Hand-over after the visit to the slope-care equipment maker

They build small machines for steep ground and sell through dealers to contractors and councils. They want a tracked, remote-control mower for road banks, dams and orchards, where nobody should walk behind or sit on a machine. Plan on 400 a year.

What it has to do:
- Cut 550 mm wide, on banks up to 45 degrees, across the slope and straight up it.
- Drive at 3 km/h, so the operator can keep pace on foot.
- Change cutting height from the transmitter, from 20 mm or lower to 160 mm or higher, with the cut staying level.
- Work away from mains power all day, with only short stops. The electrical system is 24 V, to suit the dealers' chargers and test gear, with 2,000 W generated on board.

Limits:
- Contractors carry it on a small trailer with light ramps: no longer than 1,150 mm, no wider than 1,100 mm, no more than 210 kg.
- It goes under low branches: no higher than 600 mm, not counting the transmitter.

Safety: with the stop button pressed or the supply lost, the tracks must hold on the slope and the blades must stop within 5 s. Stones must not reach the operator. It will be CE marked, so expect a thrown-object test.

Conditions: wet grass, mud, dust, hidden stones and stumps. It gets hosed down, stands outside, and often works into dusk.

Service: dealers have ordinary workshops. They want to change blades and tracks with hand tools, and reach the batteries and electrics without stripping the machine.

The customer has no fixed view on how it is driven, lifted or built, and no supplier contract binds us.

## Design

**1. What a 45 degree bank asks**

I aim for 175 kg. Straight up the bank the weight pulls back with 175 × 9.81 × sin 45° = 1,214 N. A sprocket of eight teeth at 63 mm pitch has a pitch radius of 80.2 mm, so each side needs 1,214 × 0.0802 / 2 = 49 N m before rolling drag. At 100 rpm it covers 8 × 63 × 100 = 50 m a minute, which is 3 km/h.

Across the bank, the treads' outer edges stand 926 mm apart. The machine tips only if its centre of gravity is above 463 mm, and the whole machine is 510 mm high. I leave out suspension, because springs would let it lean downhill.

**2. Petrol for the blades, electricity for the tracks**

Cutting is rated at 12 N m at 3,000 rpm, or 3.8 kW. One hour of that from 12 V, 20 Ah batteries of 5.6 kg (240 Wh each) needs at least 16 of them, 90 kg. So a petrol engine turns the cutter. It also drives a 2,000 W generator by belt, on pulleys of 112 and 80 mm, at 4,200 rpm. Two batteries buffer the track drives.

**3. The engine rides on the deck**

An engine fixed to the chassis would need a belt that follows 170 mm of deck travel. On the deck, its shaft carries the cutter directly. The price is lifting about 45 kg and running cables in slack loops.

**4. A lift that keeps the cut level**

A deck hinged at one end would tilt by 24 degrees for 170 mm of travel on a 425 mm base. Four cranks in a parallelogram keep it level, and tie rods link front to rear.

- The load is greatest against the actuators at the top: 45 × 9.81 × 0.165 = 73 N m. There each 1,500 N actuator has a lever of 75 mm and gives 113 N m, so either one has force enough for the whole deck.
- The 100 mm stroke moves the blades from 180 to 10 mm above ground in 17 s. Self-locking screws hold them.
- A 20 mm C45 cross shaft keeps the sides in step. If one side jams, the other can put 1,500 × 0.104 = 156 N m through its 16 mm squares, about 190 MPa in shear. That is above the shear yield of normalised C45, about 175 MPa, so a jam is the limiting case. The shaft must be quenched and tempered, which lifts its shear yield to about 250 MPa; the model does not specify that yet.

**5. Track drive**

An in-line motor with its brake is 170 mm long before any gearbox, and there are only 298 mm from the centreline to the inner side plate. The batteries need that middle. A worm reducer lets the motor stand upright.

- An 800 W motor gives 2.55 N m; × 30 × 0.75 efficiency = 57 N m at the sprocket, and 143 N m peak.
- At peak the track pulls 143 / 0.0802 = 1.8 kN. A bearing close to the sprocket cuts the shaft's bending from that pull to 1,800 × 0.0435 = 78 N m. Hung from the reducer's hub it would be about 260 N m.
- That bearing's outer ring floats 1 mm each way, since the reducer locates the shaft.
- Spring-applied motor brakes close when the power goes.

**6. Running gear**

Each side has an idler and three rollers under a folded 4 mm beam. Every wheel is two spun S355 cups on a hub, 43 mm apart, so they straddle guide horns 40 mm across. The 17 mm axles clamp through both beam walls.

Two jack screws push a fork that carries the idler's axle. Slackened, the idler slides back more than 35 mm, which frees over 70 mm of track to lift past horns 14 mm high.

**7. Cutter and stones**

A rigid bar would pass every stump straight to the crankshaft. Two blades swing on 18 mm shoulder bolts instead. Tip speed is π × 0.55 × 50 = 86 m/s. A 3 mm skirt surrounds them, a chute with a rubber flap closes the rear, and a slit rubber curtain hangs at the nose.

**8. Stopping, and keeping the electrics dry**

The stop button drops the main contactor and earths the ignition. The track brakes and a 6 N m flywheel brake then close by spring. The electrics sit in a rear box under a bolted lid with foam seals. A fan blows in through a louvred filter, and the air leaves forward. Two 10 W headlamps serve at dusk.

**9. How it is made at 400 a year**

- **Plate and sheet:** laser-cut and folded. S235 at 3 to 10 mm for chassis and deck, DC01 at 1.5 mm for covers. Shapes stay flat or simply bent, with 0.5 mm play a side where a folded or welded piece goes into another.
- **Frames:** sawn tube, welded. The mitres are simple end cuts.
- **Wheel cups:** spun, which needs only a former and a generous corner radius.
- **Shafts, pins, hubs:** turned. C45 for the drive shafts, cross shaft, axles and pivot pins.
- **Crank and tower bush seats:** reamed after welding, so that distortion does not bind the lift.
- **Blades:** C45, bent, hardened, then ground. Bolts are 42CrMo4. The sprocket is 450 HB wear plate.
- **Rubber:** laser-cut sheet.
- **Bought:** engine, generator, motors, reducers, actuators, tracks, bearings, batteries, switchgear and radio.

**10. Order of assembly**

1. Weld and coat the chassis; bolt on the curtain.
2. Fit wheels, forks and axles, then reducers, shafts, sprockets and motors.
3. Build the deck aside: cranks, engine, generator, belt, guard, cutter, cover.
4. Lower it in. Dowels drop into notches and line up six pivot bolts.
5. Fit the rear box and batteries, then body, bumper and lid.
6. Lever on the tracks and tension them.

For service, the lid comes off with four bolts. A blade needs two spanners.

**11. Check against the brief**

| Target | Verdict |
|---|---|
| 550 mm cut | Met |
| 45 degrees across | Will not tip at rest; grip, driving, engine lubrication and the float carburettor to be tested |
| 45 degrees straight up | To be tested: grip, tipping backward, and engine lubrication and carburettor at that angle |
| 3 km/h | Met within the rated 57 N m, but slower in thick grass; on a 45 degree climb, with rolling drag, to be tested |
| Height 20 to 160 mm, level | Met, 10 to 180 mm |
| 24 V, 2,000 W | Generator fitted; missed at full cutting power |
| All day with short stops | Missed in thick grass unless the tracks slow down; else to be tested; at full load a refill about every hour on the flat, every 40 minutes across a 45 degree bank |
| 1,150 × 1,100 × 600 mm | Length and width met: 1,022 over bumper and switches, 996 over axles; height 510, to be checked with the clutch |
| 210 kg | To be weighed with the clutch: 175 kg by design without it, but the first one may come out nearer 190 kg |
| Tracks hold without power | Brakes fitted; holding to be tested |
| Blades stop in 5 s | Estimated 2 to 3 s by the flywheel brake; to be tested, with the clutch too |
| Safe to be CE marked | Missed until the blade clutch is fitted, as the blades turn whenever the engine runs |
| Thrown stones, hosing, wet grass, stumps, mud, dust, standing outside | To be tested |
| Work at dusk | Lamps fitted; light to be tested |
| Hand-tool service | Met for blades, batteries and electrics; levering on a track to be tested |

Weak spots I accept, save where I name a change:

- **Climbing torque:** at 190 kg the climb takes 53 of the 57 N m. Rolling drag and turning then draw on peak current, which heats the motors. How long they stand that has to be worked out before release; if it is shorter than a long climb, they must be larger.
- **Shared engine power:** 2,000 W of charging takes over half of the 3.8 kW that the engine gives at 3,000 rpm. In thick grass the batteries must carry the tracks. A 45 degree climb takes 2 × 49 × 10.5 / 0.75 = 1,370 W at the motors and drains their 480 Wh within 21 minutes, so the controller must slow the tracks as the engine loads up. Does the buyer accept that, or want a bigger, heavier engine? That engine and the clutch would share the 20 kg left above 190 kg and the 90 mm left above 510 mm, so check that one fits before offering it.
- **No blade clutch:** the blades turn whenever the engine runs, even just to charge. That could maim a bystander, so safety is missed until a clutch with a spring brake goes between the belt pulley and the blades, and stops them within 5 s. It would take the place of the blade hub, which is 30 mm high. A taller one needs a deeper skirt and lifts the deck and engine by the difference, of which 90 mm is to spare. Its torque, height and mass, and the lift's new geometry, have to be worked out.
- **Low cuts:** the deck does not float, and at 10 mm the skirt is 5 mm off the ground. Rough banks need a higher setting.
- **Flattened grass:** each track's outer edge runs 193 mm outside the cut.
- **Fuel:** at about 0.4 kg per kWh, 3.8 kW burns 2 litres an hour, so the 1.9 litre tank lasts just under an hour at full load. It is 290 mm wide and 110 mm high, with its outlet in the middle of the floor. Across a 45 degree bank that runs dry with (290 − 110) / (2 × 290) = 31% left, after about 40 minutes.

Open points, not yet in the model that follows:

- **Blade clutch:** holds up release.
- **Slowing the tracks:** the buyer's answer holds up release too, as a bigger engine would change the deck.
- **Engine at 45 degrees:** its maker has to confirm that the oil supply and the float carburettor work at that angle, or another engine must be chosen.
- **Motor heat on long climbs:** has to be worked out before release, as it may call for larger motors.
- **Cross shaft:** its C45 has to be specified as quenched and tempered.

design.py (build123d, millimetres) builds the pieces and their assembly, and ends with product, the parts list, where each made piece names the folder of its shop programs. Its other words: bodies: what moves as one, the first standing still; joins: how the copies of a body hold; joints: a tree, each at 0 in the pose drawn; stops: copies that meet at the end of a range; loops: pins that close a linkage; couples: gears, screws, belts and cables; rolls: how it runs on the floor; cables: drawn only; order: each copy with the way it comes from, and how far; show: about six seconds of the product at work; along: threaded on before the wire is fixed; yearly: how many are made in a year; spec: the ratings, loads, sizes and flows of such a product; drives: what moves each axis. Part 1 of 4:

FILE: design.py
"""Tracked radio-controlled slope mower, 550 mm cut. The nose is at x = 0, the left side at -y, the deck at the top of its travel."""

import functools
import math

from build123d import *


SIDES = (-1, 1)  # left, right
UP, DOWN, FORE, AFT = (0, 0, 1), (0, 0, -1), (-1, 0, 0), (1, 0, 0)
ON_BASE = (Align.CENTER, Align.CENTER, Align.MIN)
HANGING = (Align.CENTER, Align.CENTER, Align.MAX)
PITCH = {3: 0.5, 4: 0.7, 6: 1, 8: 1.25, 10: 1.5, 12: 1.75, 16: 2}
CLEAR, FIT = {3: 3.4, 4: 4.5, 6: 6.6, 8: 9}, {10: 10.2, 12: 12.2}  # holes that pass a bolt, and that locate one
CLINCH_HOLE, STANDOFF_HOLE = 8.7, 4.2
SHEET, PLATE, THICK = 1.5, 4, 8
PLAY = 0.5  # a side, where a folded or welded piece goes into another; the bolts draw it up

# Body
BODY_Y, TOP, SILL, BODY_END = 310, 510, 345, 697
NOSE_Z, HOOD_SLOPE = 450, 32
HOOD_X = (TOP - NOSE_Z) / math.tan(math.radians(HOOD_SLOPE))
TUBE, TUBE_WALL, TUBE_R = 30, 1.5, 2
BAY_Y = BODY_Y - TUBE
NOSE_MITRE, TOP_MITRE = (90 - HOOD_SLOPE) / 2, HOOD_SLOPE / 2
NOSE_CUT, TOP_CUT = (TUBE / 2 * math.tan(math.radians(a)) for a in (NOSE_MITRE, TOP_MITRE))
MID_POST, HOOD_END, HOOD_LIP = 302, 213, 22
FRAME_TUBE = (TUBE, TUBE, TUBE_WALL, TUBE_R)
NOSE_POST = (*FRAME_TUBE, NOSE_Z - SILL - NOSE_CUT, 0, NOSE_MITRE)  # width, height, wall, corner, length, the two cuts
SLOPE_RAIL = (*FRAME_TUBE, math.hypot(HOOD_X, TOP - NOSE_Z) - NOSE_CUT - TOP_CUT, -NOSE_MITRE, TOP_MITRE)
TOP_RAIL = (*FRAME_TUBE, BODY_END - HOOD_X - TOP_CUT, -TOP_MITRE, 0)
SILL_RAIL = (*FRAME_TUBE, BODY_END - TUBE, 0, 0)
SILL_HOLES, SILL_HOLE_D = (60, BODY_END - TUBE - 60), 12  # the lamps' cables run inside the sills
POST = (*FRAME_TUBE, TOP - SILL - 2 * TUBE, 0, 0)
CROSS_RAIL = (*FRAME_TUBE, 2 * BAY_Y, 0, 0)
LAMP_Y, LAMP_Z, LAMP_D, LAMP_THREAD = 198, 402, 76, 64
GRILLE_SLOTS, GRILLE_PITCH, GRILLE_W, GRILLE_H = 9, 30, 13, 68
VENT_W, VENT_ANGLE, VENT_LOW, VENT_HIGH, VENT_PITCH = 15, 30, 400, 457, 71
FRONT_VENT_X, FRONT_VENTS = 41, [(VENT_LOW, VENT_HIGH)] * 3 + [(VENT_LOW, 415)]
REAR_VENT_X, REAR_VENTS = 292, [(441, VENT_HIGH)] + [(VENT_LOW, VENT_HIGH)] * 3 + [(VENT_LOW, 440)]
PANEL_Y = BODY_Y - TUBE_R - SHEET

# Rear box
BOX_END, BOX_FLOOR, BOX_CHAMFER, BOX_LIP = 943, 250, 60, 32
BOX_IN, BOX_Y, FLOOR_TOP, FLOOR_Y = BOX_END - SHEET, BODY_Y + PLAY, BOX_FLOOR + SHEET, 305.5
WALL_BOLTS = [(712, 466), (712, 431)]
LID_BOLTS = [(787, 490), (897, 467)]
BOX_BOLTS = [(718, 304), (927, 264)]
SOCKET_AT, SOCKET_D, SOCKET_SCREWS = (860, 446), 20, [(-20, 0), (20, 0)]
DRIVE_WELL = (710, 880, 160)  # the floor's cut-outs round the reducers
APRON_LAP = 8  # rubber shuts those
OUTLET, OUTLET_PITCH = (45, 8), 14  # the fan blows in at the right, and its air leaves through the front wall
OUTLETS = [((88, 285), 8), ((88, 340), 8), ((-222, 285), 10), ((-200, 388), 6)]  # y, z and slots: past the regulator, and past the left motor
SIDE_LOOM, ENGINE_LOOM, GEN_LOOM = (256, 345), (166, 322), (166, 372)  # y, z where the cables leave the box
LOOM_HOLES, GLAND_D, GLAND_H, LOOM_D = [(-SIDE_LOOM[0], SIDE_LOOM[1]), ENGINE_LOOM, GEN_LOOM, SIDE_LOOM], 25, 30, 16
LEDGE_W, SEAL_W, SEAL_T, SEAL_GAP, DRIP = 20, 12, 3, 2, 4  # the lid squeezes its foam by a third, and overhangs the rear wall
LEDGE_Z = TOP - SHEET - SEAL_GAP
GASKET_T, GASKET_GAP = 1.5, 1  # the lid covers the sides' edges, and its lips squeeze foam against them
LIP_Y = BOX_Y - GASKET_GAP - SHEET

# Chassis
WALL_Y, CHASSIS_LOW, CHASSIS_END, FRONT_LOW = BODY_Y - PLATE, 160, 938, 215
STRAP_Y, STRAP_R = WALL_Y - THICK, 28  # plates inside each side spread the loads of lift and drive
RAIL_X, RAIL_W, RAIL_H = (55, 716), 30, 40
SIDE_RAIL = (RAIL_W, RAIL_H, 2, 3, RAIL_X[1] - RAIL_X[0], 0, 0)  # takes the beams' twist
REAR_TUBE_X, REAR_TUBE = 903, (40, 40, 2, 3, 2 * WALL_Y, 0, 0)
BUMPER_X, BUMPER_Z, BUMPER_T, BUMPER_H, BUMPER_WALL = -42, 296, 20, 40, 2
BUMPER_HALF, BUMPER_R, BUMPER_SWEEP, BUMPER_TIP, BUMPER_EDGE = 345, 80, 48, 53, 4
BUMPER_LEG = BUMPER_R * math.tan(math.radians(BUMPER_SWEEP / 2))
ARM_END, ARM_H, ARM_W, ARM_T, ARM_Z = 52, 32, 18, 2.5, 299
FOOT_BOLTS_X, FOOT_BOLTS_Z, FOOT_EAR = (16, 42), (331, 268), 12
TAB_H = 27
CURTAIN_LOW, CURTAIN_TOP, CURTAIN_Y, CURTAIN_T, FLAPS, FLAP_PITCH, SLIT = 128, 246, 282, 4, 8, 80, 4
STRIP_Z, STRIP_BOLTS = 232, [(k - 2.5) * 104 for k in range(6)]

# Running gear
TRACK_Y, TRACK_W, TRACK_T, LUG_H, TRACK_LINKS, CORD = 408, 120, 12, 16, 31, 6
TRACK_PITCH, TEETH, LUG_PHASE = 63, 8, 57
CORE_R, CORE_IN, HORN_IN, HORN_OUT, HORN_H = 8, 3, 8, 20, 14  # drive bars and guide horns
RUN_Z = TRACK_T + LUG_H
IDLER_R, ROLLER_R, SPROCKET_R = 90, 60, TEETH * TRACK_PITCH / (2 * math.pi) - CORD
IDLER_X, ROLLERS_X, SPROCKET_X, SPROCKET_Z = 182, (405, 607, 845), 776, 235
IDLER_Z, ROLLER_Z = RUN_Z + IDLER_R, RUN_Z + ROLLER_R
AXLES = [(IDLER_X, IDLER_Z)] + [(x, ROLLER_Z) for x in ROLLERS_X]
BEAM_X, BEAM_LOW, BEAM_TOP, BEAM_HALF = (133, 866), 70, 165, 62
OUTRIGGERS_X, JACK_Y, JACK_Z, JACK_L, JACK_PLATE = (312, 527, 683), 30, 180, 70, 10
IDLER_SLOT, IDLER_WINDOW, SPROCKET_WINDOW = (168, 222), (OUTRIGGERS_X[0] - JACK_PLATE / 2, 45), (715, 26)
SPROCKET_GATE = (60, 98)  # lets the sprocket slide off its shaft
LUG_R, LUG_T = 9.5, 6
SCRAPER_AT, SCRAPER_Y, SCRAPER_D, SCRAPER_L = (OUTRIGGERS_X[2] + THICK / 2 + LUG_R, 201), TRACK_Y + 42, 18, 52
YOKE_HALF, YOKE_WEB, YOKE_TOP = BEAM_HALF - PLATE - PLAY, IDLER_R + 10, BEAM_TOP - 2 * PLATE - 1 - IDLER_Z
YOKE_PUSH, YOKE_TAB = 86, 42  # the tab stands forward over the idler, which so slides 37 back for a change of track
AXLE_D, AXLE_HALF, AXLE_THREAD, AXLE_HOLE = 16.98, 90, 16, 17.3
AXLE_SHOULDER = BEAM_HALF + 1.5  # the shank runs through both walls and ends inside the washers, so the nuts centre it
WHEEL_BEARING = (17, 24.4, 40, 12)  # 6203: bore, between the rings, outside, width
HUB_HALF, HUB_D, HUB_BORE, CUP_SEAT, CUP_T, CUP_R = 48, 48, 35, 21.5, 3, 6
ROLLER_CUP, IDLER_CUP = (ROLLER_R, 32), (IDLER_R, 20)  # radius, depth
SPACER_D, BEARING_GRIP = 23, 0.016  # the seats are N7

# Track drive
RATIO, REDUCER_Y, REDUCER_HUB, WORM_X, MOTOR_Z = 30, 216, 46, 50, 80
MOTOR_BOLT, MOTOR_FLANGE, DRIVE_PCD, PILOT_D = 40, 100, 92, 60
DRIVE_BOLTS = [(DRIVE_PCD / 2 * math.cos(math.radians(a)), DRIVE_PCD / 2 * math.sin(math.radians(a))) for a in range(45, 360, 90)]
DRIVE_BEARING, BEARING_FLOAT, PILOT_L = (25, 33.6, 52, 15), 1, PLATE + THICK + 3  # a 6205, whose outer ring floats: the reducer locates the shaft
SHAFT_D, SHAFT_IN, BEARING_Y, COLLAR_L, SPROCKET_HUB_L, SPROCKET_T = 25, REDUCER_Y - REDUCER_HUB + 1, 357, 8, 42, 12
HUB_Y = BEARING_Y + DRIVE_BEARING[3] + COLLAR_L
SHAFT_L = HUB_Y + SPROCKET_HUB_L - 1 - SHAFT_IN
KEY, SMALL_KEY = (8, 7, 32, 4, 3.3), (6, 6, 14, 3.5, 2.8)  # DIN 6885: width, height, length, depth in shaft, depth in hub
SHAFT_KEYS = (REDUCER_Y - SHAFT_IN, HUB_Y + SPROCKET_HUB_L / 2 - SHAFT_IN)
END_TAP, END_DRILL = 26, 32

# Deck and cutter, measured from the crankshaft at the deck's top face
ENGINE_X, DECK_Z, CUT_D, CUT_HIGH, CUT_LOW = 340, 255, 550, 180, 10
SKIRT_R, SKIRT_T, SKIRT_H, SKIRT_GAP = 288, 3, 76, 21
CHUTE_X, CHUTE_Y, CHUTE_WINDOW = 324, 107, (180, 46)  # the clippings leave downward, and under a rubber flap that stops stones
FLAP_Y, FLAP_STRIP_H, FLAP_BOLT_Z, FLAP_BOLTS = 130, 24, -18, (-80, 0, 80)
DECK_R, DECK_FRONT, DECK_FRONT_Y, DECK_REAR, DECK_REAR_Y = 295, -298, 224, 333, 180
ENGINE_PCD, CRANK_SHOULDER, CRANK_END = 203, -12, -62
ENGINE_BOLTS = [(ENGINE_PCD / 2 * math.cos(math.radians(a)), ENGINE_PCD / 2 * math.sin(math.radians(a))) for a in (60, 180, 300)]
GEN_X, GEN_SHAFT, GEN_SHOULDER, GEN_END, GEN_SLIDE = 248.5, 19, -6, -23.5, (-20, 10)
GEN_BOLTS = [(u * 45, v * 60) for u in SIDES for v in SIDES]  # outside the belt's runs, where a socket reaches them
GEN_R, GEN_H, GEN_DUCT, GEN_FAN_Z = 56, 160, (36, 47), 144  # its fan blows 15 l/s from the cover down through the windings and the belt guard
GEN_EAR, BELT_JACK, BELT_LUG_X, BELT_LUG = 30, (-92, 15), 240, 28  # a jack screw at this y, z pushes the generator's ear aft
ENGINE_PULLEY, GEN_PULLEY, PULLEY_W = 112, 80, 22  # pitch diameters for an XPA belt, ISO 4183
BELT_W, BELT_H, BELT_OVER, GROOVE_DEPTH, GROOVE_HALF = 12.7, 10, 2.8, 13.8, 17
BELT_Z = CRANK_SHOULDER - PULLEY_W / 2
BLADE_HUB_L, CARRIER_T, CARRIER_BOLT, BLADE_PIVOT = 30, 6, 29, 200
CARRIER_Z = CRANK_SHOULDER - PULLEY_W - BLADE_HUB_L - CARRIER_T
BLADE_T, BLADE_HALF, BLADE_PIN, BLADE_PLAY, BEVEL, EDGE_LAND = 5, 25, 18, 0.5, 30, 0.5
BLADE_TIP = math.floor(math.sqrt((CUT_D / 2) ** 2 - BLADE_HALF**2) - BLADE_PIVOT + 0.5)
BLADE_SWING = (-138.5, 110)  # its wing meets the carrier
WING_X, WING_L, WING_ANGLE, WING_R = (38, 68), 25, 30, 10  # the wing balances the edge, so the blade runs radial; no corner swings within 9 of the skirt
PIN_HEAD, PIN_HEAD_H, PIN_FLATS = 30, 4, 24
GUARD_X, GUARD_Y, GUARD_H, GUARD_FOOT = (-116, 316), 72, 34.5, 24
GUARD_BOLTS = [(x, s * (GUARD_Y + 13)) for x in (-95, 225) for s in SIDES]
GUARD_HUB_D, GUARD_VENT_X, GUARD_VENTS = 48, 297, 13
COVER_X, COVER_Y, COVER_H, COVER_FOOT = (173, 321), 150, 178, 26
COVER_BOLTS = [(x, s * (COVER_Y + 15)) for x in (195, 298) for s in SIDES]
COVER_HOLE, COVER_HOLE_D, CLIP_REACH, CLIP_R = (200, 150), 32, 17, LOOM_D / 2 + 2
CLIP_SCREWS = [(186, 120), (238, COVER_HOLE[1] - CLIP_REACH)]  # above the engine's loom, below the generator's
FILLER_AT, HANDLE_AT = (128, -80), (126, 126, 228)
TANK_X, TANK, TANK_WALL, TANK_R = 134, (70, 290, 110), 2.5, 10
SUMP_AT, PUMP_AT, BRAKE_ANGLE = (140, 0, 12), (10, -93, 48), 100
STUB_AT, STUB_L, PIPE_SCREW_Z = (-110, 134, 121), 22, 11
PIPE_D, PIPE_WALL, PIPE_RISE, PIPE_R, PIPE_BEND, PIPE_TIP = 22, 1.5, 35, 45, 50, 33  # at every cutting height it blows out through the open bay
RADIO_AT = (281, -12, COVER_H)

# Lift: a parallelogram of four bell cranks
PIVOTS, ANCHOR = ((241, 292), (666, 310)), (527, 273)
LIFT_ARM, TIE_ARM, PUSH_R, PUSH_ANGLE = (-165, 60), 70, 104, 27.5
PUSH_ARM = (PUSH_R * math.cos(math.radians(PUSH_ANGLE)), PUSH_R * math.sin(math.radians(PUSH_ANGLE)))
DECK_PINS = [(x + LIFT_ARM[0], z + LIFT_ARM[1]) for x, z in PIVOTS]
TIE_PINS = [(x, z + TIE_ARM) for x, z in PIVOTS]
PUSH_PIN = (PIVOTS[0][0] + PUSH_ARM[0], PIVOTS[0][1] + PUSH_ARM[1])
LIFT_SWING = math.degrees(math.asin(LIFT_ARM[1] / math.hypot(*LIFT_ARM)) + math.asin((CUT_HIGH - CUT_LOW - LIFT_ARM[1]) / math.hypot(*LIFT_ARM)))
PUSH_LOW = (PIVOTS[0][0] + PUSH_R * math.cos(math.radians(PUSH_ANGLE + LIFT_SWING)), PIVOTS[0][1] + PUSH_R * math.sin(math.radians(PUSH_ANGLE + LIFT_SWING)))
RAM_SHUT, RAM_EYE, RAM_PIN, RAM_Y = 205, 20, 9.97, 256
RAM_L = math.dist(ANCHOR, PUSH_PIN)
RAM_TRAVEL = math.dist(ANCHOR, PUSH_LOW) - RAM_L  # the whole stroke of 100: the actuators' limit switches end the deck's travel
JOURNAL, BUSH = 19.96, (20, 23, 11.5, 30, 1.5)  # bore, outside, length, flange, wall
TOWER_Y, CRANK_Y, CRANK_HUB_Y, CRANK_HUB_L, CRANK_HUB_D, TIE_Y = 203.5, 214, 212, 42, 32, 194
STUD_SPIGOT, SHAFT_SQUARE, SQUARE_HOLE, BOSS_D, BOSS_L = 14, 15.95, 16, 32, 20  # the squares bear the 156 N m of one actuator alone
LIFT_FLOAT, POST_FOOT_D, DOWEL_D, DOWEL_L, DOWEL_R = 1, 50, 6, 14, 18  # each pin floats that far each way, for the welded chassis's width
BALL_D, BALL_W, ROD_END_L, ROD_END_THREAD = 19.05, 14, 43, 20
TIE_L = math.dist(*TIE_PINS) - 2 * (ROD_END_L - 16)
BIG_CLIP, SMALL_CLIP, BORE_CLIP = (20, 19, 1.2, 1.3), (10, 9.6, 1, 1.1), (52, 55, 2, 2.15)  # DIN 471, 472: seat, groove, ring, slot
CLIP_LUGS = {20: (4, 2.6, 2, 4, 3.6), 10: (3.3, 1.8, 1.5, 3, 2.4)}  # lug, back, plier hole, lug's width, gap

# Electrics in the box. On the rear wall: y, z of each unit and its screws about that
DRIVERS_AT, DRIVER_SCREWS = [(-225, 322), (225, 322)], [(u, v) for u in (-58, 58) for v in (-36, 36)]
BREAKER_AT, FUSES_AT, TERMINAL_AT, GEN_FUSE_AT, RECEIVER_AT = (-225, 414), (-130, 414), (225, 414), (90, 414), (80, 312)
BREAKER_SCREWS, BREAKER_NECK, BREAKER_POLE, GEN_FUSE_POLE = [(-32, 0), (32, 0)], (44, 24), 20, 25
AERIALS_AT, AERIAL_D = [(60, 372), (-268, 385)], 6.35  # one behind the rear wall and one in the bay, for either heading
STOP_AT, STOP_D, KEY_AT, KEY_D = (-70, 410), 16, (5, 410), 22
FAN_AT, FAN_S, FAN_T, FAN_P, FAN_BORE, FAN_HUB, FILTER_T = (792, 415), 120, 38, 105, 116, 50, 12  # x, z on the right side
PAIR, FAN_SCREWS = [(-18, 0), (18, 0)], [(u * FAN_P / 2, v * FAN_P / 2) for u in SIDES for v in SIDES]
BOARD_AT, BOARD, BOARD_T, STANDOFF_L = (-68, 316), (150, 100), 1.6, 10
BOARD_HOLES = [(u * (BOARD[0] / 2 - 5), v * (BOARD[1] / 2 - 5)) for u in SIDES for v in SIDES]
PLUGS = {  # on the board
    "supply": (-66, 6), "right ram": (-52, 40), "left ram": (-38, 40), "engine": (-19, 40), "stop": (8, 40), "solenoids": (31, 40), "right lamp": (47, 40),
    "left lamp": (58, 40), "fan": (-56, -40), "receiver": (-42, -40), "right driver": (-25, -40), "left driver": (52, -40),
}
WALL_SCREWS = [(y + u, z + v) for places, screws in ((DRIVERS_AT, DRIVER_SCREWS), ([FUSES_AT, TERMINAL_AT, GEN_FUSE_AT, RECEIVER_AT], PAIR), ([BREAKER_AT], BREAKER_SCREWS)) for y, z in places for u, v in screws]
REGULATOR_AT, CONTACTOR_AT, SOLENOID_AT = (762, 104), (850, 128), (850, 72)  # on the floor: x, y
FLOOR_SCREWS = [(x + u, y + v) for x, y in (REGULATOR_AT, CONTACTOR_AT, SOLENOID_AT) for u, v in PAIR]
BATTERY, BATTERY_X, BATTERIES_Y, BATTERY_RODS_Y, BATTERY_POLE = (181, 77, 170), 795, (-98, -16), (-147, 33), 72
TRAY, TRAY_H, TRAY_TOP = (BATTERY[0] + 1, BATTERY[1] + 1), 20, FLOOR_TOP + SHEET
BATTERY_TOP, BAR_W, BAR_H, BAR_T = TRAY_TOP + BATTERY[2], 34, 14, 2


# ---------------------------------------------------------------- sketches and places


def polar(r, angle):
    return r * math.cos(math.radians(angle)), r * math.sin(math.radians(angle))


def half_section(*points):
    """The section of a round piece, as (radius, z), to revolve about Z."""
    with BuildSketch(Plane.XZ) as section:
        with BuildLine():
            Polyline(*points, close=True)
        make_face()
    return section.sketch


def folded(plane, points, t, r=None):
    """The section of a bent sheet: points follow one face, the metal lies to their right, r is the inside radius."""
    r = r or t
    path = [Vector(*p) for p in points]
    ways = [(b - a).normalized() for a, b in zip(path, path[1:])]
    rights = [Vector(w.Y, -w.X) for w in ways]
    back = [p + (m + n) * (t / (1 + m.dot(n))) for p, m, n in zip(path, rights[:1] + rights, rights + rights[-1:])]
    with BuildSketch(plane) as section:
        with BuildLine():
            Polyline(*path, *back[::-1], close=True)
        make_face()
        for k in range(1, len(path) - 1):
            inner, outer = (path[k], back[k]) if ways[k - 1].cross(ways[k]).Z > 0 else (back[k], path[k])
            fillet(section.vertices().sort_by_distance(inner)[0], r)
            fillet(section.vertices().sort_by_distance(outer)[0], r + t)
    return section.sketch


def leaving(a, b):
    """The direction from the centre of circle a (x, y, r) to where a band leaves it for b, running clockwise."""
    return math.degrees(math.atan2(b[1] - a[1], b[0] - a[0]) + math.acos((a[2] - b[2]) / math.dist(a[:2], b[:2])))


def wrapped(circles, grow=0, plane=Plane.XY):
    """The area inside a band drawn tight round circles (x, y, r), listed clockwise."""
    angles = [leaving(a, b) for a, b in zip(circles, circles[1:] + circles[:1])]
    on = lambda c, angle: Vector(*c[:2]) + Vector(*polar(c[2] + grow, angle))
    with BuildSketch(plane) as area:
        with BuildLine():
            for k, c in enumerate(circles):
                come, go = angles[k - 1], angles[k]
                ThreePointArc(on(c, come), on(c, come - (come - go) % 360 / 2), on(c, go))
                Line(on(c, go), on(circles[(k + 1) % len(circles)], go))
        make_face()
    return area.sketch


def aim(at, way, x_dir=None):
    """A place whose z points the given way."""
    return Plane(origin=at, x_dir=x_dir or ((0, 1, 0) if abs(way[0]) > 0.9 else AFT), z_dir=way).location


def outward(s, x, y, z, x_dir=AFT):
    return aim((x, s * y, z), (0, s, 0), x_dir)


def inward(s, x, y, z, x_dir=AFT):
    return aim((x, s * y, z), (0, -s, 0), x_dir)


def upright(s, inner, t, x=0, z=0):
    """The place of a flat piece that stands lengthwise on side s, with its inner face that far from the middle."""
    return aim((x, -inner if s < 0 else inner + t, z), (0, -1, 0))


def across(x, y=0, z=0):
    """The place of a flat piece that stands crosswise, with its front face at x."""
    return aim((x, y, z), AFT)


def on_wall(y, z, x=BOX_IN):
    return aim((x, y, z), FORE, (0, -1, 0))


def sawn_tube(w, h, wall, r, length, start, end):
    with BuildPart() as tube:
        with BuildSketch(Plane.YZ.offset(-h)):
            RectangleRounded(w, h, r)
            RectangleRounded(w - 2 * wall, h - 2 * wall, r - wall, mode=Mode.SUBTRACT)
        extrude(amount=length + 2 * h)
        split(bisect_by=Plane((0, 0, 0), z_dir=(1, 0, -math.tan(math.radians(start)))), keep=Keep.TOP)
        split(bisect_by=Plane((length, 0, 0), z_dir=(1, 0, -math.tan(math.radians(end)))), keep=Keep.BOTTOM)
    return tube.part


def sleeve(outside, bore, length, edge=0.3):
    with BuildPart() as ring:
        Cylinder(outside / 2, length, align=ON_BASE)
        Hole(bore / 2)
        if edge:
            chamfer(ring.edges().filter_by(GeomType.CIRCLE), edge)
    return ring.part


def keyed_bore(d, key, z):
    """A bore with its keyway toward +x, drawn at height z."""
    with BuildSketch(Plane.XY.offset(z)) as bore:
        Circle(d / 2)
        Rectangle(d / 2 + key[4], key[0], align=(Align.MIN, Align.CENTER))
    return bore.sketch


def key_seat(d, key, z):
    """The outline of a key, on the floor of its seat in a shaft along Z."""
    with BuildSketch(Plane.YZ.offset(d / 2 - key[3])) as seat:
        with Locations((0, z)):
            SlotOverall(key[2], key[0], rotation=90)
    return seat.sketch


def blind_hole(d, z, way, thread=END_TAP, depth=END_DRILL):
    """The section of a tapped hole on the axis, entering at z, with the drill's point."""
    core = (d - PITCH[d]) / 2
    return half_section((0, z), (d / 2, z), (d / 2, z + way * thread), (core, z + way * thread), (core, z + way * depth), (0, z + way * (depth + 0.6 * core)))


def clip_end(d, clip, z, beyond):
    """The outline of a pin's end, from the circlip's groove at z to the tip."""
    tip = z + clip[3] + beyond
    return [(d / 2, z), (clip[1] / 2, z), (clip[1] / 2, z + clip[3]), (d / 2, z + clip[3]), (d / 2, tip - 0.8), (d / 2 - 0.8, tip), (0, tip)]


# ---------------------------------------------------------------- chassis


def make_chassis_side():
    with BuildPart() as side:
        with BuildSketch() as flat:
            Polygon((0, SILL), (0, CHASSIS_LOW + 30), (30, CHASSIS_LOW), (CHASSIS_END - 50, CHASSIS_LOW), (CHASSIS_END, CHASSIS_LOW + 50), (CHASSIS_END, SILL), align=None)
            with Locations(*PIVOTS, ANCHOR, *[(x, z) for x in FOOT_BOLTS_X for z in FOOT_BOLTS_Z], *[(SPROCKET_X + u, SPROCKET_Z + v) for u, v in DRIVE_BOLTS]):
                Circle(CLEAR[8] / 2, mode=Mode.SUBTRACT)
            with Locations((SPROCKET_X, SPROCKET_Z)):
                Circle(PILOT_D / 2 + 0.2, mode=Mode.SUBTRACT)
            with Locations(*BOX_BOLTS):
                Circle(CLINCH_HOLE / 2, mode=Mode.SUBTRACT)
        extrude(amount=PLATE)
    return side.part


def make_lift_strap():  # welded along its long edges; each post's dowel drops into a notch, which lines up its bolt and keeps it from turning
    half = DOWEL_D / 2 + 0.15
    with BuildPart() as strap:
        with BuildSketch():
            for x, z in PIVOTS:
                SlotCenterPoint(((x + ANCHOR[0]) / 2, (z + ANCHOR[1]) / 2), ANCHOR, 2 * STRAP_R)
            with Locations(*PIVOTS, ANCHOR):
                Circle(CLEAR[8] / 2, mode=Mode.SUBTRACT)
                with Locations((0, DOWEL_R)):
                    Circle(half, mode=Mode.SUBTRACT)
                    Polygon((-half, 0), (half, 0), (half, 3), (12, 15), (-12, 15), (-half, 3), align=None, mode=Mode.SUBTRACT)
        extrude(amount=THICK)
    return strap.part


def make_drive_doubler():  # spans from the bulkhead to the rear tube
    front, rear, half = BODY_END + PLATE, REAR_TUBE_X - REAR_TUBE[0] / 2, 54
    with BuildPart() as doubler:
        with BuildSketch():
            with Locations((front, CHASSIS_LOW + 6)):
                Rectangle(rear - front, BOX_FLOOR - CHASSIS_LOW - 12, align=Align.MIN)
            with Locations((SPROCKET_X, SPROCKET_Z)):
                RectangleRounded(2 * half, 2 * half, 12)
                Circle(PILOT_D / 2 + 0.2, mode=Mode.SUBTRACT)
                with Locations(*DRIVE_BOLTS):
                    Circle(CLEAR[8] / 2, mode=Mode.SUBTRACT)
        extrude(amount=THICK)
    return doubler.part


def make_chassis_front():
    with BuildPart() as front:
        with BuildSketch():
            with Locations((0, FRONT_LOW)):
                Rectangle(2 * WALL_Y, SILL - FRONT_LOW, align=(Align.CENTER, Align.MIN))
            with Locations(*[(y, STRIP_Z) for y in STRIP_BOLTS]):
                Circle(CLEAR[6] / 2, mode=Mode.SUBTRACT)
        extrude(amount=PLATE)
    return front.part


def make_bulkhead():
    with BuildPart() as bulkhead:
        with BuildSketch():
            Rectangle(2 * WALL_Y, BOX_FLOOR - CHASSIS_LOW, align=(Align.CENTER, Align.MIN))
            with Locations((0, (BOX_FLOOR - CHASSIS_LOW) / 2)):
                with GridLocations(140, 0, 4, 1):
                    SlotOverall(100, 40, mode=Mode.SUBTRACT)
        extrude(amount=PLATE)
    return bulkhead.part


def make_side_rail():
    return sawn_tube(*SIDE_RAIL)


def make_rear_tube():
    return sawn_tube(*REAR_TUBE)


def outrigger(tapped):
    """Its origin is on the beam's top, in the middle of the track; +x is outward."""
    inner = BODY_Y + RAIL_W - TRACK_Y
    with BuildPart() as plate:
        with BuildSketch() as flat:
            with Locations((inner, 0)):
                Rectangle(BEAM_HALF - 2 - inner, RAIL_H, align=Align.MIN)
            fillet(flat.vertices().group_by(Axis.X)[-1].sort_by(Axis.Y)[-1], 18)
            if tapped:
                with Locations(*[(s * JACK_Y, JACK_Z - BEAM_TOP) for s in SIDES]):
                    Circle(10 / 2, mode=Mode.SUBTRACT)
        extrude(amount=(JACK_PLATE if tapped else THICK) / 2, both=True)
    return plate.part


def make_outrigger():
    return outrigger(False)


def make_tension_outrigger():
    return outrigger(True)


def make_track_beam():
    section = folded(Plane.YZ.offset(BEAM_X[0]), [(-BEAM_HALF, BEAM_LOW), (-BEAM_HALF, BEAM_TOP), (BEAM_HALF, BEAM_TOP), (BEAM_HALF, BEAM_LOW)], PLATE)
    with BuildPart() as beam:
        extrude(section, amount=BEAM_X[1] - BEAM_X[0], dir=AFT)
        with BuildSketch(Plane.XZ):
            SlotCenterPoint((sum(IDLER_SLOT) / 2, IDLER_Z), (IDLER_SLOT[1], IDLER_Z), AXLE_HOLE)
            with Locations(*AXLES[1:]):
                Circle(AXLE_HOLE / 2)
        extrude(amount=BEAM_HALF, both=True, mode=Mode.SUBTRACT)
        with BuildSketch(Plane.XY.offset(BEAM_TOP)):
            with Locations((BEAM_X[0], 0)):
                RectangleRounded(2 * (IDLER_WINDOW[0] - BEAM_X[0]), 2 * IDLER_WINDOW[1], 3)
            with Locations((BEAM_X[1], 0)):
                RectangleRounded(2 * (BEAM_X[1] - SPROCKET_WINDOW[0]), 2 * SPROCKET_WINDOW[1], 10)
            with Locations((SPROCKET_X, 0)):
                RectangleRounded(*SPROCKET_GATE, 3)
        extrude(amount=-PLATE, mode=Mode.SUBTRACT)
    return beam.part


def make_scraper_lug():
    with BuildPart() as lug:
        with BuildSketch():
            Circle(LUG_R)
            Rectangle(2 * LUG_R, SCRAPER_AT[1] - BEAM_TOP, align=(Align.CENTER, Align.MAX))
            Circle(CLEAR[8] / 2, mode=Mode.SUBTRACT)
        extrude(amount=LUG_T)
    return lug.part


def make_scraper_pin():  # knocks mud and grass off the sprocket's rim
    hole = blind_hole(8, 0, 1, 20, 25)
    with BuildPart() as pin:
        Cylinder(SCRAPER_D / 2, SCRAPER_L, align=ON_BASE)
        chamfer(pin.edges().filter_by(GeomType.CIRCLE), 0.8)
        revolve(hole, Axis.Z, mode=Mode.SUBTRACT)
    return pin.part


def make_tension_yoke():
    low = -20
    section = folded(Plane.XY.offset(low), [(low, YOKE_HALF), (YOKE_WEB, YOKE_HALF), (YOKE_WEB, -YOKE_HALF), (low, -YOKE_HALF)], PLATE)
    with BuildPart() as yoke:
        extrude(section, amount=YOKE_TOP - low, dir=UP)
        with BuildSketch(Plane.XZ):
            Circle(AXLE_HOLE / 2)
        extrude(amount=YOKE_HALF, both=True, mode=Mode.SUBTRACT)
    return yoke.part


def make_yoke_tab():  # lies on the yoke's web, and takes the jack screws
    section = folded(Plane.XZ, [(YOKE_PUSH, JACK_Z + 12 - IDLER_Z), (YOKE_PUSH, YOKE_TOP + PLATE), (YOKE_WEB + 2 * PLATE, YOKE_TOP + PLATE)], PLATE)
    with BuildPart() as tab:
        extrude(section, amount=YOKE_TAB, both=True)
    return tab.part


def make_bumper():
    corner, (dy, dx) = BUMPER_HALF + BUMPER_LEG, polar(BUMPER_LEG + BUMPER_TIP, BUMPER_SWEEP)
    with BuildPart() as bumper:
        with BuildLine() as path:
            FilletPolyline((dx, -corner - dy), (0, -corner), (0, corner), (dx, corner + dy), radius=BUMPER_R)
        with BuildSketch(Plane((dx, -corner - dy, 0), x_dir=UP, z_dir=(-dx, dy, 0))):
            RectangleRounded(BUMPER_H, BUMPER_T, BUMPER_EDGE)
            RectangleRounded(BUMPER_H - 2 * BUMPER_WALL, BUMPER_T - 2 * BUMPER_WALL, BUMPER_EDGE - BUMPER_WALL, mode=Mode.SUBTRACT)
        sweep(path=path.line)
    return bumper.part


def make_bumper_arm():
    section = folded(Plane.YZ, [(-ARM_H / 2, ARM_W), (-ARM_H / 2, 0), (ARM_H / 2, 0), (ARM_H / 2, ARM_W)][::-1], ARM_T)
    with BuildPart() as arm:
        extrude(section, amount=ARM_END - BUMPER_X - BUMPER_T / 2, dir=AFT)
    return arm.part


def make_bumper_foot():
    with BuildPart() as foot:
        with BuildSketch():
            with Locations((sum(FOOT_BOLTS_X) / 2, sum(FOOT_BOLTS_Z) / 2)):
                RectangleRounded(FOOT_BOLTS_X[1] - FOOT_BOLTS_X[0] + 2 * FOOT_EAR, FOOT_BOLTS_Z[0] - FOOT_BOLTS_Z[1] + 2 * FOOT_EAR, FOOT_EAR)
            with Locations(*[(x, z) for x in FOOT_BOLTS_X for z in FOOT_BOLTS_Z]):
                Circle(CLEAR[8] / 2, mode=Mode.SUBTRACT)
        extrude(amount=PLATE)
    return foot.part


def make_curtain():
    slit_top = FRONT_LOW - 4
    with BuildPart() as curtain:
        with BuildSketch():
            with Locations((0, CURTAIN_LOW)):
                Rectangle(2 * CURTAIN_Y, CURTAIN_TOP - CURTAIN_LOW, align=(Align.CENTER, Align.MIN))
                with GridLocations(FLAP_PITCH, 0, FLAPS - 1, 1):
                    SlotOverall(2 * (slit_top - CURTAIN_LOW), SLIT, rotation=90, mode=Mode.SUBTRACT)
            with Locations(*[(y, STRIP_Z) for y in STRIP_BOLTS]):
                Circle(CLEAR[6] / 2, mode=Mode.SUBTRACT)
        extrude(amount=CURTAIN_T)
    return curtain.part


def make_curtain_strip():
    with BuildPart() as strip:
        with BuildSketch():
            RectangleRounded(2 * CURTAIN_Y, 2 * (CURTAIN_TOP - STRIP_Z), 4)
            with Locations(*[(y, 0) for y in STRIP_BOLTS]):
                Circle(CLEAR[6] / 2, mode=Mode.SUBTRACT)
        extrude(amount=PLATE)
    return strip.part


# ---------------------------------------------------------------- wheels and track


def wheel_hub():
    with BuildPart() as hub:
        Cylinder(HUB_D / 2, 2 * HUB_HALF)
        Cylinder(HUB_D / 2 + 2, 2 * CUP_SEAT)
        Hole(HUB_BORE / 2)
        with Locations((0, 0, HUB_HALF - WHEEL_BEARING[3] / 2), (0, 0, WHEEL_BEARING[3] / 2 - HUB_HALF)):
            Cylinder((WHEEL_BEARING[2] - BEARING_GRIP) / 2, WHEEL_BEARING[3], mode=Mode.SUBTRACT)
        ends = hub.edges().filter_by(GeomType.CIRCLE).group_by(Axis.Z)
        chamfer(ends[0] + ends[-1], 0.6)
    return hub.part


def make_roller_hub():
    return wheel_hub()


def make_idler_hub():
    return wheel_hub()


def cup(radius, depth):
    section = folded(Plane.XZ, [(radius, depth), (radius, 0), (HUB_D / 2 + 0.15, 0)], CUP_T, CUP_R)
    with BuildPart() as rim:
        revolve(section, Axis.Z)
    return rim.part


def make_roller_cup():
    return cup(*ROLLER_CUP)


def make_idler_cup():
    return cup(*IDLER_CUP)


def make_axle():
    shoulder, r, thread = AXLE_SHOULDER, AXLE_D / 2, AXLE_THREAD / 2
    end = [(r, shoulder - 0.5), (thread, shoulder), (thread - 1.5, shoulder), (thread - 1.5, shoulder + 4), (thread, shoulder + 4), (thread, AXLE_HALF - 1.5), (thread - 1.5, AXLE_HALF), (0, AXLE_HALF)]
    section = half_section(*[(u, -v) for u, v in end[::-1]], *end)
    with BuildPart() as axle:
        revolve(section, Axis.Z)
    return axle.part


def make_bearing_sleeve():
    return sleeve(SPACER_D, AXLE_HOLE, 2 * (HUB_HALF - WHEEL_BEARING[3]))


def make_roller_spacer():
    return sleeve(SPACER_D, AXLE_HOLE, BEAM_HALF - PLATE - PLAY - HUB_HALF)


def make_idler_spacer():
    return sleeve(SPACER_D, AXLE_HOLE, YOKE_HALF - PLATE - PLAY - HUB_HALF)


TRACK_WHEELS = [(IDLER_X, IDLER_Z, IDLER_R), (SPROCKET_X, SPROCKET_Z, SPROCKET_R), (ROLLERS_X[-1], ROLLER_Z, ROLLER_R)]
TRACK_ANGLES = [leaving(a, b) for a, b in zip(TRACK_WHEELS, TRACK_WHEELS[1:] + TRACK_WHEELS[:1])]


def on_track(links):
    """The point of the track's inner face that many pitches past the idler's top, and the direction of its outside."""
    runs = []
    for k, a in enumerate(TRACK_WHEELS):
        b, go = TRACK_WHEELS[(k + 1) % 3], TRACK_ANGLES[k]
        runs.append((math.sqrt(math.dist(a[:2], b[:2]) ** 2 - (a[2] - b[2]) ** 2), a, go, False))
        runs.append((math.radians((go - TRACK_ANGLES[(k + 1) % 3]) % 360) * (b[2] + CORD), b, go, True))
    s = (links + LUG_PHASE / TRACK_PITCH) % TRACK_LINKS * sum(run[0] for run in runs) / TRACK_LINKS
    for length, (x, z, r), angle, bent in runs:
        if s <= length:
            angle -= bent * math.degrees(s / (r + CORD))
            (u, v), (du, dv) = polar(r, angle), polar(0 if bent else s, angle - 90)
            return x + u + du, z + v + dv, angle
        s -= length


def track_place(links, turn=0):
    x, z, angle = on_track(links)
    return Pos(x, 0, z) * Rot(0, 90 - angle, 0) * Rot(0, 0, turn)


def track_lug():
    """A forked tread lug on the +y half."""
    root = [(14, 12), (12, 30), (25, 51), (21, 59.5), (0, 53)]
    crown = [(8, 19), (4, 33), (15, 49), (11, 55), (0, 46)]
    with BuildPart() as lug:
        for z, half in ((TRACK_T - 5, root), (TRACK_T + LUG_H, crown)):
            with BuildSketch(Plane.XY.offset(z)):
                Polygon(*half, *[(-u, v) for u, v in half[-2::-1]], align=None)
        loft(ruled=True)
    return lug.part


def track_core():
    """A drive bar between its two guide horns."""
    with BuildPart() as core:
        for s in SIDES:
            with BuildSketch(Plane.XZ.offset(s * (HORN_IN + HORN_OUT) / 2)):
                Polygon((-14, 3), (-7, -HORN_H), (7, -HORN_H), (14, 3), align=None)
            extrude(amount=(HORN_OUT - HORN_IN) / 2, both=True)
        with Locations((0, 0, -CORE_IN)):
            Cylinder(CORE_R, 2 * HORN_IN, rotation=(90, 0, 0))
    return core.part


def make_track():  # its steel cords and cores are drawn as one with the rubber
    band = lambda grow: wrapped(TRACK_WHEELS, grow, Plane.XZ)
    outside, grooves, crown, inside, lug, core = band(TRACK_T), band(TRACK_T - 2), band(TRACK_T + 3), band(0), track_lug(), track_core()
    with BuildPart() as track:
        extrude(outside, amount=TRACK_W / 2, both=True)
        extrude(outside, amount=11.5, both=True, mode=Mode.SUBTRACT)
        extrude(grooves, amount=11.5, both=True)
        extrude(crown, amount=8.5, both=True)
        extrude(inside, amount=TRACK_W / 2, both=True, mode=Mode.SUBTRACT)
        with Locations(*[track_place(k + 0.25) for k in range(TRACK_LINKS)]):
            with Locations((0, 0, TRACK_T + 0.5)):
                Box(3, 18, 4, align=ON_BASE, mode=Mode.SUBTRACT)
        with Locations(*[track_place(k) for k in range(TRACK_LINKS)], *[track_place(k + 0.5, 180) for k in range(TRACK_LINKS)]):
            add(lug)
        with Locations(*[track_place(k) for k in range(TRACK_LINKS)]):
            add(core)
        with Locations((ROLLERS_X[0], 0, -0.01)):  # the ground flattens the lugs under the end wheels
            Box(2 * BOX_END, 2 * TRACK_W, LUG_H, align=HANGING, mode=Mode.SUBTRACT)
    return track.part


# ---------------------------------------------------------------- track drive


def make_sprocket():
    first = min((on_track(k) for k in range(TRACK_LINKS)), key=lambda p: math.dist(p[:2], (SPROCKET_X + SPROCKET_R, SPROCKET_Z + SPROCKET_R)))[2]
    with BuildPart() as sprocket:
        with BuildSketch():
            Circle(SPROCKET_R)
            with PolarLocations(SPROCKET_R - CORE_IN, TEETH, first):
                Circle(CORE_R + 1, mode=Mode.SUBTRACT)
                Polygon(polar(CORE_R + 1, 130), polar(CORE_R + 1, 230), (5, -16), (5, 16), align=None, mode=Mode.SUBTRACT)  # the flanks lead the drive bars in
            with PolarLocations(46, TEETH // 2, first + 180 / TEETH):
                SlotOverall(34, 18, rotation=90, mode=Mode.SUBTRACT)
            Circle(22.15, mode=Mode.SUBTRACT)
        extrude(amount=SPROCKET_T)
    return sprocket.part


def make_sprocket_hub():
    bore = keyed_bore(SHAFT_D, KEY, 0)
    with BuildPart() as hub:
        Cylinder(22, SPROCKET_HUB_L, align=ON_BASE)
        Cylinder(25, TRACK_Y - SPROCKET_T / 2 - HUB_Y, align=ON_BASE)
        Hole(SHAFT_D / 2)
        ends = hub.edges().filter_by(GeomType.CIRCLE).group_by(Axis.Z)
        chamfer(ends[0] + ends[-1], 0.8)
        extrude(bore, amount=SPROCKET_HUB_L, mode=Mode.SUBTRACT)
    return hub.part


def drive_shaft_blank():
    slip, seat, a = SHAFT_D / 2 - 0.015, SHAFT_D / 2 + 0.005, BEARING_Y - SHAFT_IN
    b, c = a + DRIVE_BEARING[3], HUB_Y - SHAFT_IN
    section = half_section((0, 0), (slip - 1, 0), (slip, 1), (slip, a - 3), (seat, a - 2), (seat, b), (16, b), (16, c), (slip, c), (slip, SHAFT_L - 1), (slip - 1, SHAFT_L), (0, SHAFT_L))
    holes = [blind_hole(10, 0, 1), blind_hole(10, SHAFT_L, -1)]
    with BuildPart() as shaft:
        revolve(section, Axis.Z)
        for hole in holes:
            revolve(hole, Axis.Z, mode=Mode.SUBTRACT)
    return shaft.part


def make_drive_shaft():
    blank, seats = drive_shaft_blank(), [key_seat(SHAFT_D, KEY, z) for z in SHAFT_KEYS]
    with BuildPart() as shaft:
        add(blank)
        for seat in seats:
            extrude(seat, amount=KEY[1], mode=Mode.SUBTRACT)
    return shaft.part


def make_shaft_sleeve():
    return sleeve(32, SHAFT_D + 0.3, BEARING_Y - REDUCER_Y - REDUCER_HUB)


def make_bearing_tube():
    seat, r, (_, groove, _, slot) = BEARING_Y - BEARING_FLOAT - BODY_Y, DRIVE_BEARING[2] / 2, BORE_CLIP
    clip, end, pilot = seat + DRIVE_BEARING[3] + 2 * BEARING_FLOAT, HUB_Y - 1 - BODY_Y, PILOT_D / 2 - 0.03
    section = half_section((23, -PILOT_L), (pilot - 1, -PILOT_L), (pilot, 1 - PILOT_L), (pilot, THICK), (33, THICK), (33, end - 1), (32, end), (r + 0.8, end), (r, end - 0.8), (r, clip + slot), (groove / 2, clip + slot), (groove / 2, clip), (r, clip), (r, seat), (23, seat))
    with BuildPart() as tube:
        revolve(section, Axis.Z)
    return tube.part


def make_bearing_flange():
    with BuildPart() as flange:
        with BuildSketch():
            RectangleRounded(92, 92, 13)
            Circle(PILOT_D / 2 + 0.1, mode=Mode.SUBTRACT)
            with Locations(*DRIVE_BOLTS):
                Circle(CLEAR[8] / 2, mode=Mode.SUBTRACT)
        extrude(amount=THICK)
    return flange.part


# ---------------------------------------------------------------- deck and cutter


def make_deck_plate():
    with BuildPart() as deck:
        with BuildSketch():
            Circle(DECK_R)
            with Locations((DECK_FRONT / 2, 0)):
                RectangleRounded(-DECK_FRONT, 2 * DECK_FRONT_Y, 10)
            with Locations((DECK_REAR / 2, 0)):
                RectangleRounded(DECK_REAR, 2 * DECK_REAR_Y, 10)
            Circle(62, mode=Mode.SUBTRACT)
            with Locations(*ENGINE_BOLTS):
                Circle(CLEAR[8] / 2, mode=Mode.SUBTRACT)
            with Locations((GEN_X + GEN_SLIDE[1] / 2, 0)):  # passes the generator's shaft and its air
                SlotCenterToCenter(GEN_SLIDE[1], 2 * GEN_DUCT[1], mode=Mode.SUBTRACT)
            with Locations((GEN_X + sum(GEN_SLIDE) / 2, 0)):  # the generator slides to take the belt and to tension it
                with Locations(*GEN_BOLTS):
                    SlotCenterToCenter(GEN_SLIDE[1] - GEN_SLIDE[0], CLEAR[8], mode=Mode.SUBTRACT)
            with Locations(*GUARD_BOLTS, *COVER_BOLTS):
                Circle(CLINCH_HOLE / 2, mode=Mode.SUBTRACT)
        extrude(amount=-PLATE)
    return deck.part


def make_deck_skirt():  # open at the rear for the belt and the clippings
    with BuildPart() as skirt:
        with BuildSketch(Plane.XZ.rotated((0, 0, SKIRT_GAP))):
            with Locations((SKIRT_R, 0)):
                Rectangle(SKIRT_T, SKIRT_H, align=Align.MIN)
        revolve(axis=Axis.Z, revolution_arc=360 - 2 * SKIRT_GAP)
    return skirt.part


def make_discharge_chute():  # shuts the skirt's gap
    front, low = math.sqrt((SKIRT_R + SKIRT_T) ** 2 - CHUTE_Y**2), -PLATE - SKIRT_H
    section = folded(Plane.XY.offset(low), [(front, -CHUTE_Y), (CHUTE_X, -CHUTE_Y), (CHUTE_X, CHUTE_Y), (front, CHUTE_Y)], SKIRT_T)
    with BuildPart() as chute:
        extrude(section, amount=SKIRT_H, dir=UP)
        with BuildSketch(Plane.YZ.offset(CHUTE_X)):
            with Locations((0, low)):
                RectangleRounded(CHUTE_WINDOW[0], 2 * CHUTE_WINDOW[1], 10)
            with Locations(*[(y, FLAP_BOLT_Z) for y in FLAP_BOLTS]):
                Circle(CLINCH_HOLE / 2)
        extrude(amount=SKIRT_T, mode=Mode.SUBTRACT)
    return chute.part


def make_rear_flap():  # hangs over the chute's window, down to the skirt's edge
    with BuildPart() as flap:
        with BuildSketch():
            with Locations((0, -PLATE - SKIRT_H)):
                RectangleRounded(2 * FLAP_Y, SKIRT_H - 1, 4, align=(Align.CENTER, Align.MIN))
            with Locations(*[(y, FLAP_BOLT_Z) for y in FLAP_BOLTS]):
                Circle(CLEAR[6] / 2, mode=Mode.SUBTRACT)
        extrude(amount=CURTAIN_T)
    return flap.part


def make_flap_strip():
    with BuildPart() as strip:
        with BuildSketch():
            RectangleRounded(2 * CHUTE_Y, FLAP_STRIP_H, 4)
            with Locations(*[(y, 0) for y in FLAP_BOLTS]):
                Circle(CLEAR[6] / 2, mode=Mode.SUBTRACT)
        extrude(amount=PLATE)
    return strip.part


def make_belt_lug():
    with BuildPart() as lug:
        with BuildSketch() as flat:
            Rectangle(BELT_LUG, BELT_LUG, align=(Align.CENTER, Align.MIN))
            fillet(flat.vertices().group_by(Axis.Y)[-1], 6)
            with Locations((0, BELT_JACK[1])):
                Circle(10 / 2, mode=Mode.SUBTRACT)
        extrude(amount=JACK_PLATE)
    return lug.part


def make_tail_pipe():
    leg = PIPE_R * math.tan(math.radians(PIPE_BEND / 2))
    dz, dx = polar(leg + PIPE_TIP, PIPE_BEND)
    with BuildPart() as pipe:
        with BuildLine() as path:
            FilletPolyline((0, 0, 0), (0, 0, PIPE_RISE + leg), (dx, 0, PIPE_RISE + leg + dz), radius=PIPE_R)
        with BuildSketch():
            Circle(PIPE_D / 2)
            Circle(PIPE_D / 2 - PIPE_WALL, mode=Mode.SUBTRACT)
        sweep(path=path.line)
        with Locations(outward(1, 0, 0, PIPE_SCREW_Z)):
            Cylinder(CLEAR[4] / 2, PIPE_D, align=ON_BASE, mode=Mode.SUBTRACT)
    return pipe.part


def tower(height):
    """Its origin is the middle of its bush."""
    with BuildPart() as lug:
        with BuildSketch():
            Circle(21)
            Polygon((-32, -height), (32, -height), polar(21, 6), polar(21, 174), align=None)
            Circle(BUSH[1] / 2, mode=Mode.SUBTRACT)
        extrude(amount=THICK)
    return lug.part

def make_front_tower():
    return tower(DECK_PINS[0][1] - DECK_Z)


def make_rear_tower():
    return tower(DECK_PINS[1][1] - DECK_Z)


def hat(x, half, height, foot):
    return folded(Plane.YZ.offset(x), [(-half - foot, SHEET), (-half, SHEET), (-half, height), (half, height), (half, SHEET), (half + foot, SHEET)], SHEET)


def make_belt_guard():  # hangs feet up, and is shut round both pulleys
    section = hat(GUARD_X[0], GUARD_Y, GUARD_H, GUARD_FOOT)
    with BuildPart() as guard:
        extrude(section, amount=GUARD_X[1] - GUARD_X[0], dir=AFT)
        with BuildSketch():
            Circle(GUARD_HUB_D / 2)
            with Locations(*GUARD_BOLTS):
                Circle(CLEAR[6] / 2)
            with Locations(*[(x, y + math.copysign(5, y)) for x, y in ENGINE_BOLTS if x > 0]):  # passes the engine's bolts
                SlotCenterToCenter(10, 19, rotation=90)
            with Locations((GUARD_VENT_X, 0)):  # the generator's air blows out here, and keeps the clippings out
                with GridLocations(0, 10, 1, GUARD_VENTS):
                    SlotOverall(28, 6)
        extrude(amount=GUARD_H, mode=Mode.SUBTRACT)
    return guard.part


def make_generator_cover():
    section = hat(COVER_X[0], COVER_Y, COVER_H, COVER_FOOT)
    with BuildPart() as cover:
        extrude(section, amount=COVER_X[1] - COVER_X[0], dir=AFT)
        with Locations(*COVER_BOLTS):
            Hole(CLEAR[6] / 2, 2 * SHEET)
        with BuildSketch(Plane.XZ):  # the generator's fan draws its air through these
            with Locations((sum(COVER_X) / 2, 65)):
                with GridLocations(16, 0, 7, 1):
                    SlotOverall(70, 7, rotation=90)
        extrude(amount=COVER_Y, both=True, mode=Mode.SUBTRACT)
        with BuildSketch(Plane.XZ):  # for the looms
            with Locations(COVER_HOLE):
                Circle(COVER_HOLE_D / 2)
            with Locations(*CLIP_SCREWS):
                Circle(CLINCH_HOLE / 2)
        extrude(amount=-COVER_Y, mode=Mode.SUBTRACT)
    return cover.part


def hat_end(outside, height):
    half, top = outside - SHEET, height - SHEET
    with BuildPart() as end:
        with BuildSketch() as flat:
            with Locations((0, 1)):
                Rectangle(2 * half, top - 1, align=(Align.CENTER, Align.MIN))
            fillet(flat.vertices().group_by(Axis.Y)[-1], SHEET)
        extrude(amount=SHEET)
    return end.part


def make_cover_end():
    return hat_end(COVER_Y, COVER_H)


def make_guard_end():
    return hat_end(GUARD_Y, GUARD_H)


def pulley_rim(pitch_d):
    """The outline of a V-pulley's rim, from its lower face up; the groove is centred on z = 0."""
    r, half, floor = pitch_d / 2 + BELT_OVER, PULLEY_W / 2, BELT_W / 2 - GROOVE_DEPTH * math.tan(math.radians(GROOVE_HALF))
    low = [(r - 0.8, -half), (r, 0.8 - half), (r, -BELT_W / 2), (r - GROOVE_DEPTH, -floor)]
    return low + [(u, -v) for u, v in low[::-1]]


def engine_pulley_blank():
    r, half = SHAFT_D / 2, PULLEY_W / 2
    section = half_section((r, 0.5 - half), (r + 0.5, -half), *pulley_rim(ENGINE_PULLEY), (r + 0.5, half), (r, half - 0.5))
    with BuildPart() as pulley:
        revolve(section, Axis.Z)
    return pulley.part


def generator_pulley_blank():
    r, half, top, seat = GEN_SHAFT / 2, PULLEY_W / 2, GEN_SHOULDER - BELT_Z, GEN_END - 0.5 - BELT_Z
    section = half_section((r, seat), (15, seat), (15, -half), *pulley_rim(GEN_PULLEY), (18, half), (18, top), (r + 0.8, top), (r, top - 0.8))
    with BuildPart() as pulley:
        revolve(section, Axis.Z)
    return pulley.part


def blade_hub_blank():
    r = SHAFT_D / 2
    section = half_section((r, 0), (39, 0), (40, 1), (40, 10), (21, 10), (21, BLADE_HUB_L - 1), (20, BLADE_HUB_L), (r + 0.8, BLADE_HUB_L), (r, BLADE_HUB_L - 0.8))
    with BuildPart() as hub:
        revolve(section, Axis.Z)
    return hub.part


def broached(blank, d, key):
    bore = keyed_bore(d, key, 0)
    with BuildPart() as hub:
        add(blank)
        extrude(bore, amount=BLADE_HUB_L, both=True, mode=Mode.SUBTRACT)
    return hub.part


def make_engine_pulley():  # of steel, as the cutter's bolt clamps through it
    return broached(engine_pulley_blank(), SHAFT_D, KEY)


def make_generator_pulley():
    return broached(generator_pulley_blank(), GEN_SHAFT, SMALL_KEY)


def make_blade_hub():
    keyed = broached(blade_hub_blank(), SHAFT_D, KEY)
    with BuildPart() as hub:
        add(keyed)
        with PolarLocations(CARRIER_BOLT, 2, 90):
            Hole(8 / 2)
    return hub.part


def make_blade_carrier():
    outline = wrapped([(0, BLADE_PIVOT, 24), (0, 0, 44), (0, -BLADE_PIVOT, 24), (0, 0, 44)])
    with BuildPart() as carrier:
        extrude(outline, amount=CARRIER_T, dir=UP)
        Hole(FIT[10] / 2)
        with PolarLocations(CARRIER_BOLT, 2, 90):
            Hole(CLEAR[8] / 2)
        with PolarLocations(BLADE_PIVOT, 2, 90):
            Hole(FIT[12] / 2)
    return carrier.part


def blade_blank():
    """Its origin is its pivot; +x is outward and -y leads. The wing rises from the centre line."""
    knee = (WING_R + BLADE_T) * math.tan(math.radians(WING_ANGLE / 2))
    du, dv = polar(WING_L, WING_ANGLE)
    wing = folded(Plane.YZ.offset(WING_X[0]), [(knee + du, dv), (knee, 0), (-BLADE_HALF / 2, 0)], BLADE_T, WING_R)
    heel = polar(BLADE_HALF, math.degrees(math.acos(BLADE_HALF / WING_X[0])))
    with BuildPart() as blade:
        with BuildSketch():
            Circle(BLADE_HALF)
            Polygon((0, -BLADE_HALF), (BLADE_TIP, -BLADE_HALF), (WING_X[1], 0), (WING_X[0], 0), heel, align=None)
            Circle((BLADE_PIN + BLADE_PLAY) / 2, mode=Mode.SUBTRACT)
        extrude(amount=BLADE_T)
        extrude(wing, amount=WING_X[1] - WING_X[0], dir=AFT)
    return blade.part


def make_blade():
    blank, run = blade_blank(), (BLADE_T - EDGE_LAND) / math.tan(math.radians(BEVEL))
    with BuildPart() as blade:
        add(blank)
        with BuildSketch(Plane.YZ):
            Polygon((-BLADE_HALF, EDGE_LAND), (run - BLADE_HALF, BLADE_T), (-BLADE_HALF, BLADE_T), align=None)
        extrude(amount=BLADE_TIP, both=True, mode=Mode.SUBTRACT)
    return blade.part


def blade_bolt_blank():
    """Its shoulder bears on the carrier at z = 0."""
    head, tip = -BLADE_T - BLADE_PLAY, CARRIER_T + 17
    section = half_section((0, head - PIN_HEAD_H), (PIN_HEAD / 2 - 1, head - PIN_HEAD_H), (PIN_HEAD / 2, head - PIN_HEAD_H + 1), (PIN_HEAD / 2, head), (BLADE_PIN / 2, head), (BLADE_PIN / 2, 0), (6, 0), (6, tip - 1.3), (4.7, tip), (0, tip))
    with BuildPart() as bolt:
        revolve(section, Axis.Z)
    return bolt.part


def make_blade_bolt():
    blank = blade_bolt_blank()
    with BuildPart() as bolt:
        add(blank)
        Box(PIN_FLATS, 2 * PIN_HEAD, 4 * PIN_HEAD, mode=Mode.INTERSECT)
    return bolt.part


# ---------------------------------------------------------------- lift


def crank(front):
    arm = wrapped([(0, 0, 26), (*LIFT_ARM, 24 if front else 20)])
    horn = wrapped([(0, 0, 25), (0, TIE_ARM, 14)] + [(*PUSH_ARM, 16)] * front)
    with BuildPart() as plate:
        extrude(arm, amount=THICK, dir=UP)
        extrude(horn, amount=THICK, dir=UP)
        Hole(CRANK_HUB_D / 2 + 0.15)
        with Locations((0, TIE_ARM)):
            Hole(FIT[10] / 2)
        with Locations(PUSH_ARM if front else LIFT_ARM):
            Hole(STUD_SPIGOT / 2 + 0.15)
        if front:
            with Locations(LIFT_ARM):
                Hole(BOSS_D / 2 + 0.15)
    return plate.part


def make_front_crank():
    return crank(True)


def make_rear_crank():
    return crank(False)


def crank_hub_blank(bore):
    return sleeve(CRANK_HUB_D, bore, CRANK_HUB_L, 0.6)


def make_crank_hub():
    return crank_hub_blank(BUSH[1])


def shaft_boss_blank():
    return sleeve(BOSS_D, SQUARE_HOLE - 0.5, BOSS_L, 0.8)


def make_shaft_boss():  # takes the cross shaft's square; lined up in pairs on a square bar and fillet-welded on the outer side only, so the bush meets a flat face
    blank = shaft_boss_blank()
    with BuildPart() as boss:
        add(blank)
        Box(SQUARE_HOLE, SQUARE_HOLE, BOSS_L, align=ON_BASE, mode=Mode.SUBTRACT)
    return boss.part


def wall_post(shoulder, d, clip, length):
    """A pin that is bolted to the lift strap at z = 0; +x is up."""
    foot = POST_FOOT_D / 2
    section = half_section((0, 0), (foot - 1, 0), (foot, 1), (foot, THICK), (14, THICK), (14, shoulder), (d / 2, shoulder), *clip_end(d, clip, shoulder + length, 2.5))
    hole = blind_hole(8, 0, 1, 20, 25)
    with BuildPart() as post:
        revolve(section, Axis.Z)
        revolve(hole, Axis.Z, mode=Mode.SUBTRACT)
        with Locations((DOWEL_R, 0)):
            Hole(DOWEL_D / 2)
    return post.part


def make_pivot_pin():
    return wall_post(STRAP_Y - CRANK_HUB_Y - CRANK_HUB_L - BUSH[4] - LIFT_FLOAT, JOURNAL, BIG_CLIP, CRANK_HUB_L + 2 * (BUSH[4] + LIFT_FLOAT))


def make_anchor_post():
    return wall_post(STRAP_Y - RAM_Y - RAM_EYE / 2 - LIFT_FLOAT, RAM_PIN, SMALL_CLIP, RAM_EYE + 2 * LIFT_FLOAT)


def spigot():
    return [(0, -THICK), (STUD_SPIGOT / 2 - 1, -THICK), (STUD_SPIGOT / 2, 1 - THICK), (STUD_SPIGOT / 2, 0)]
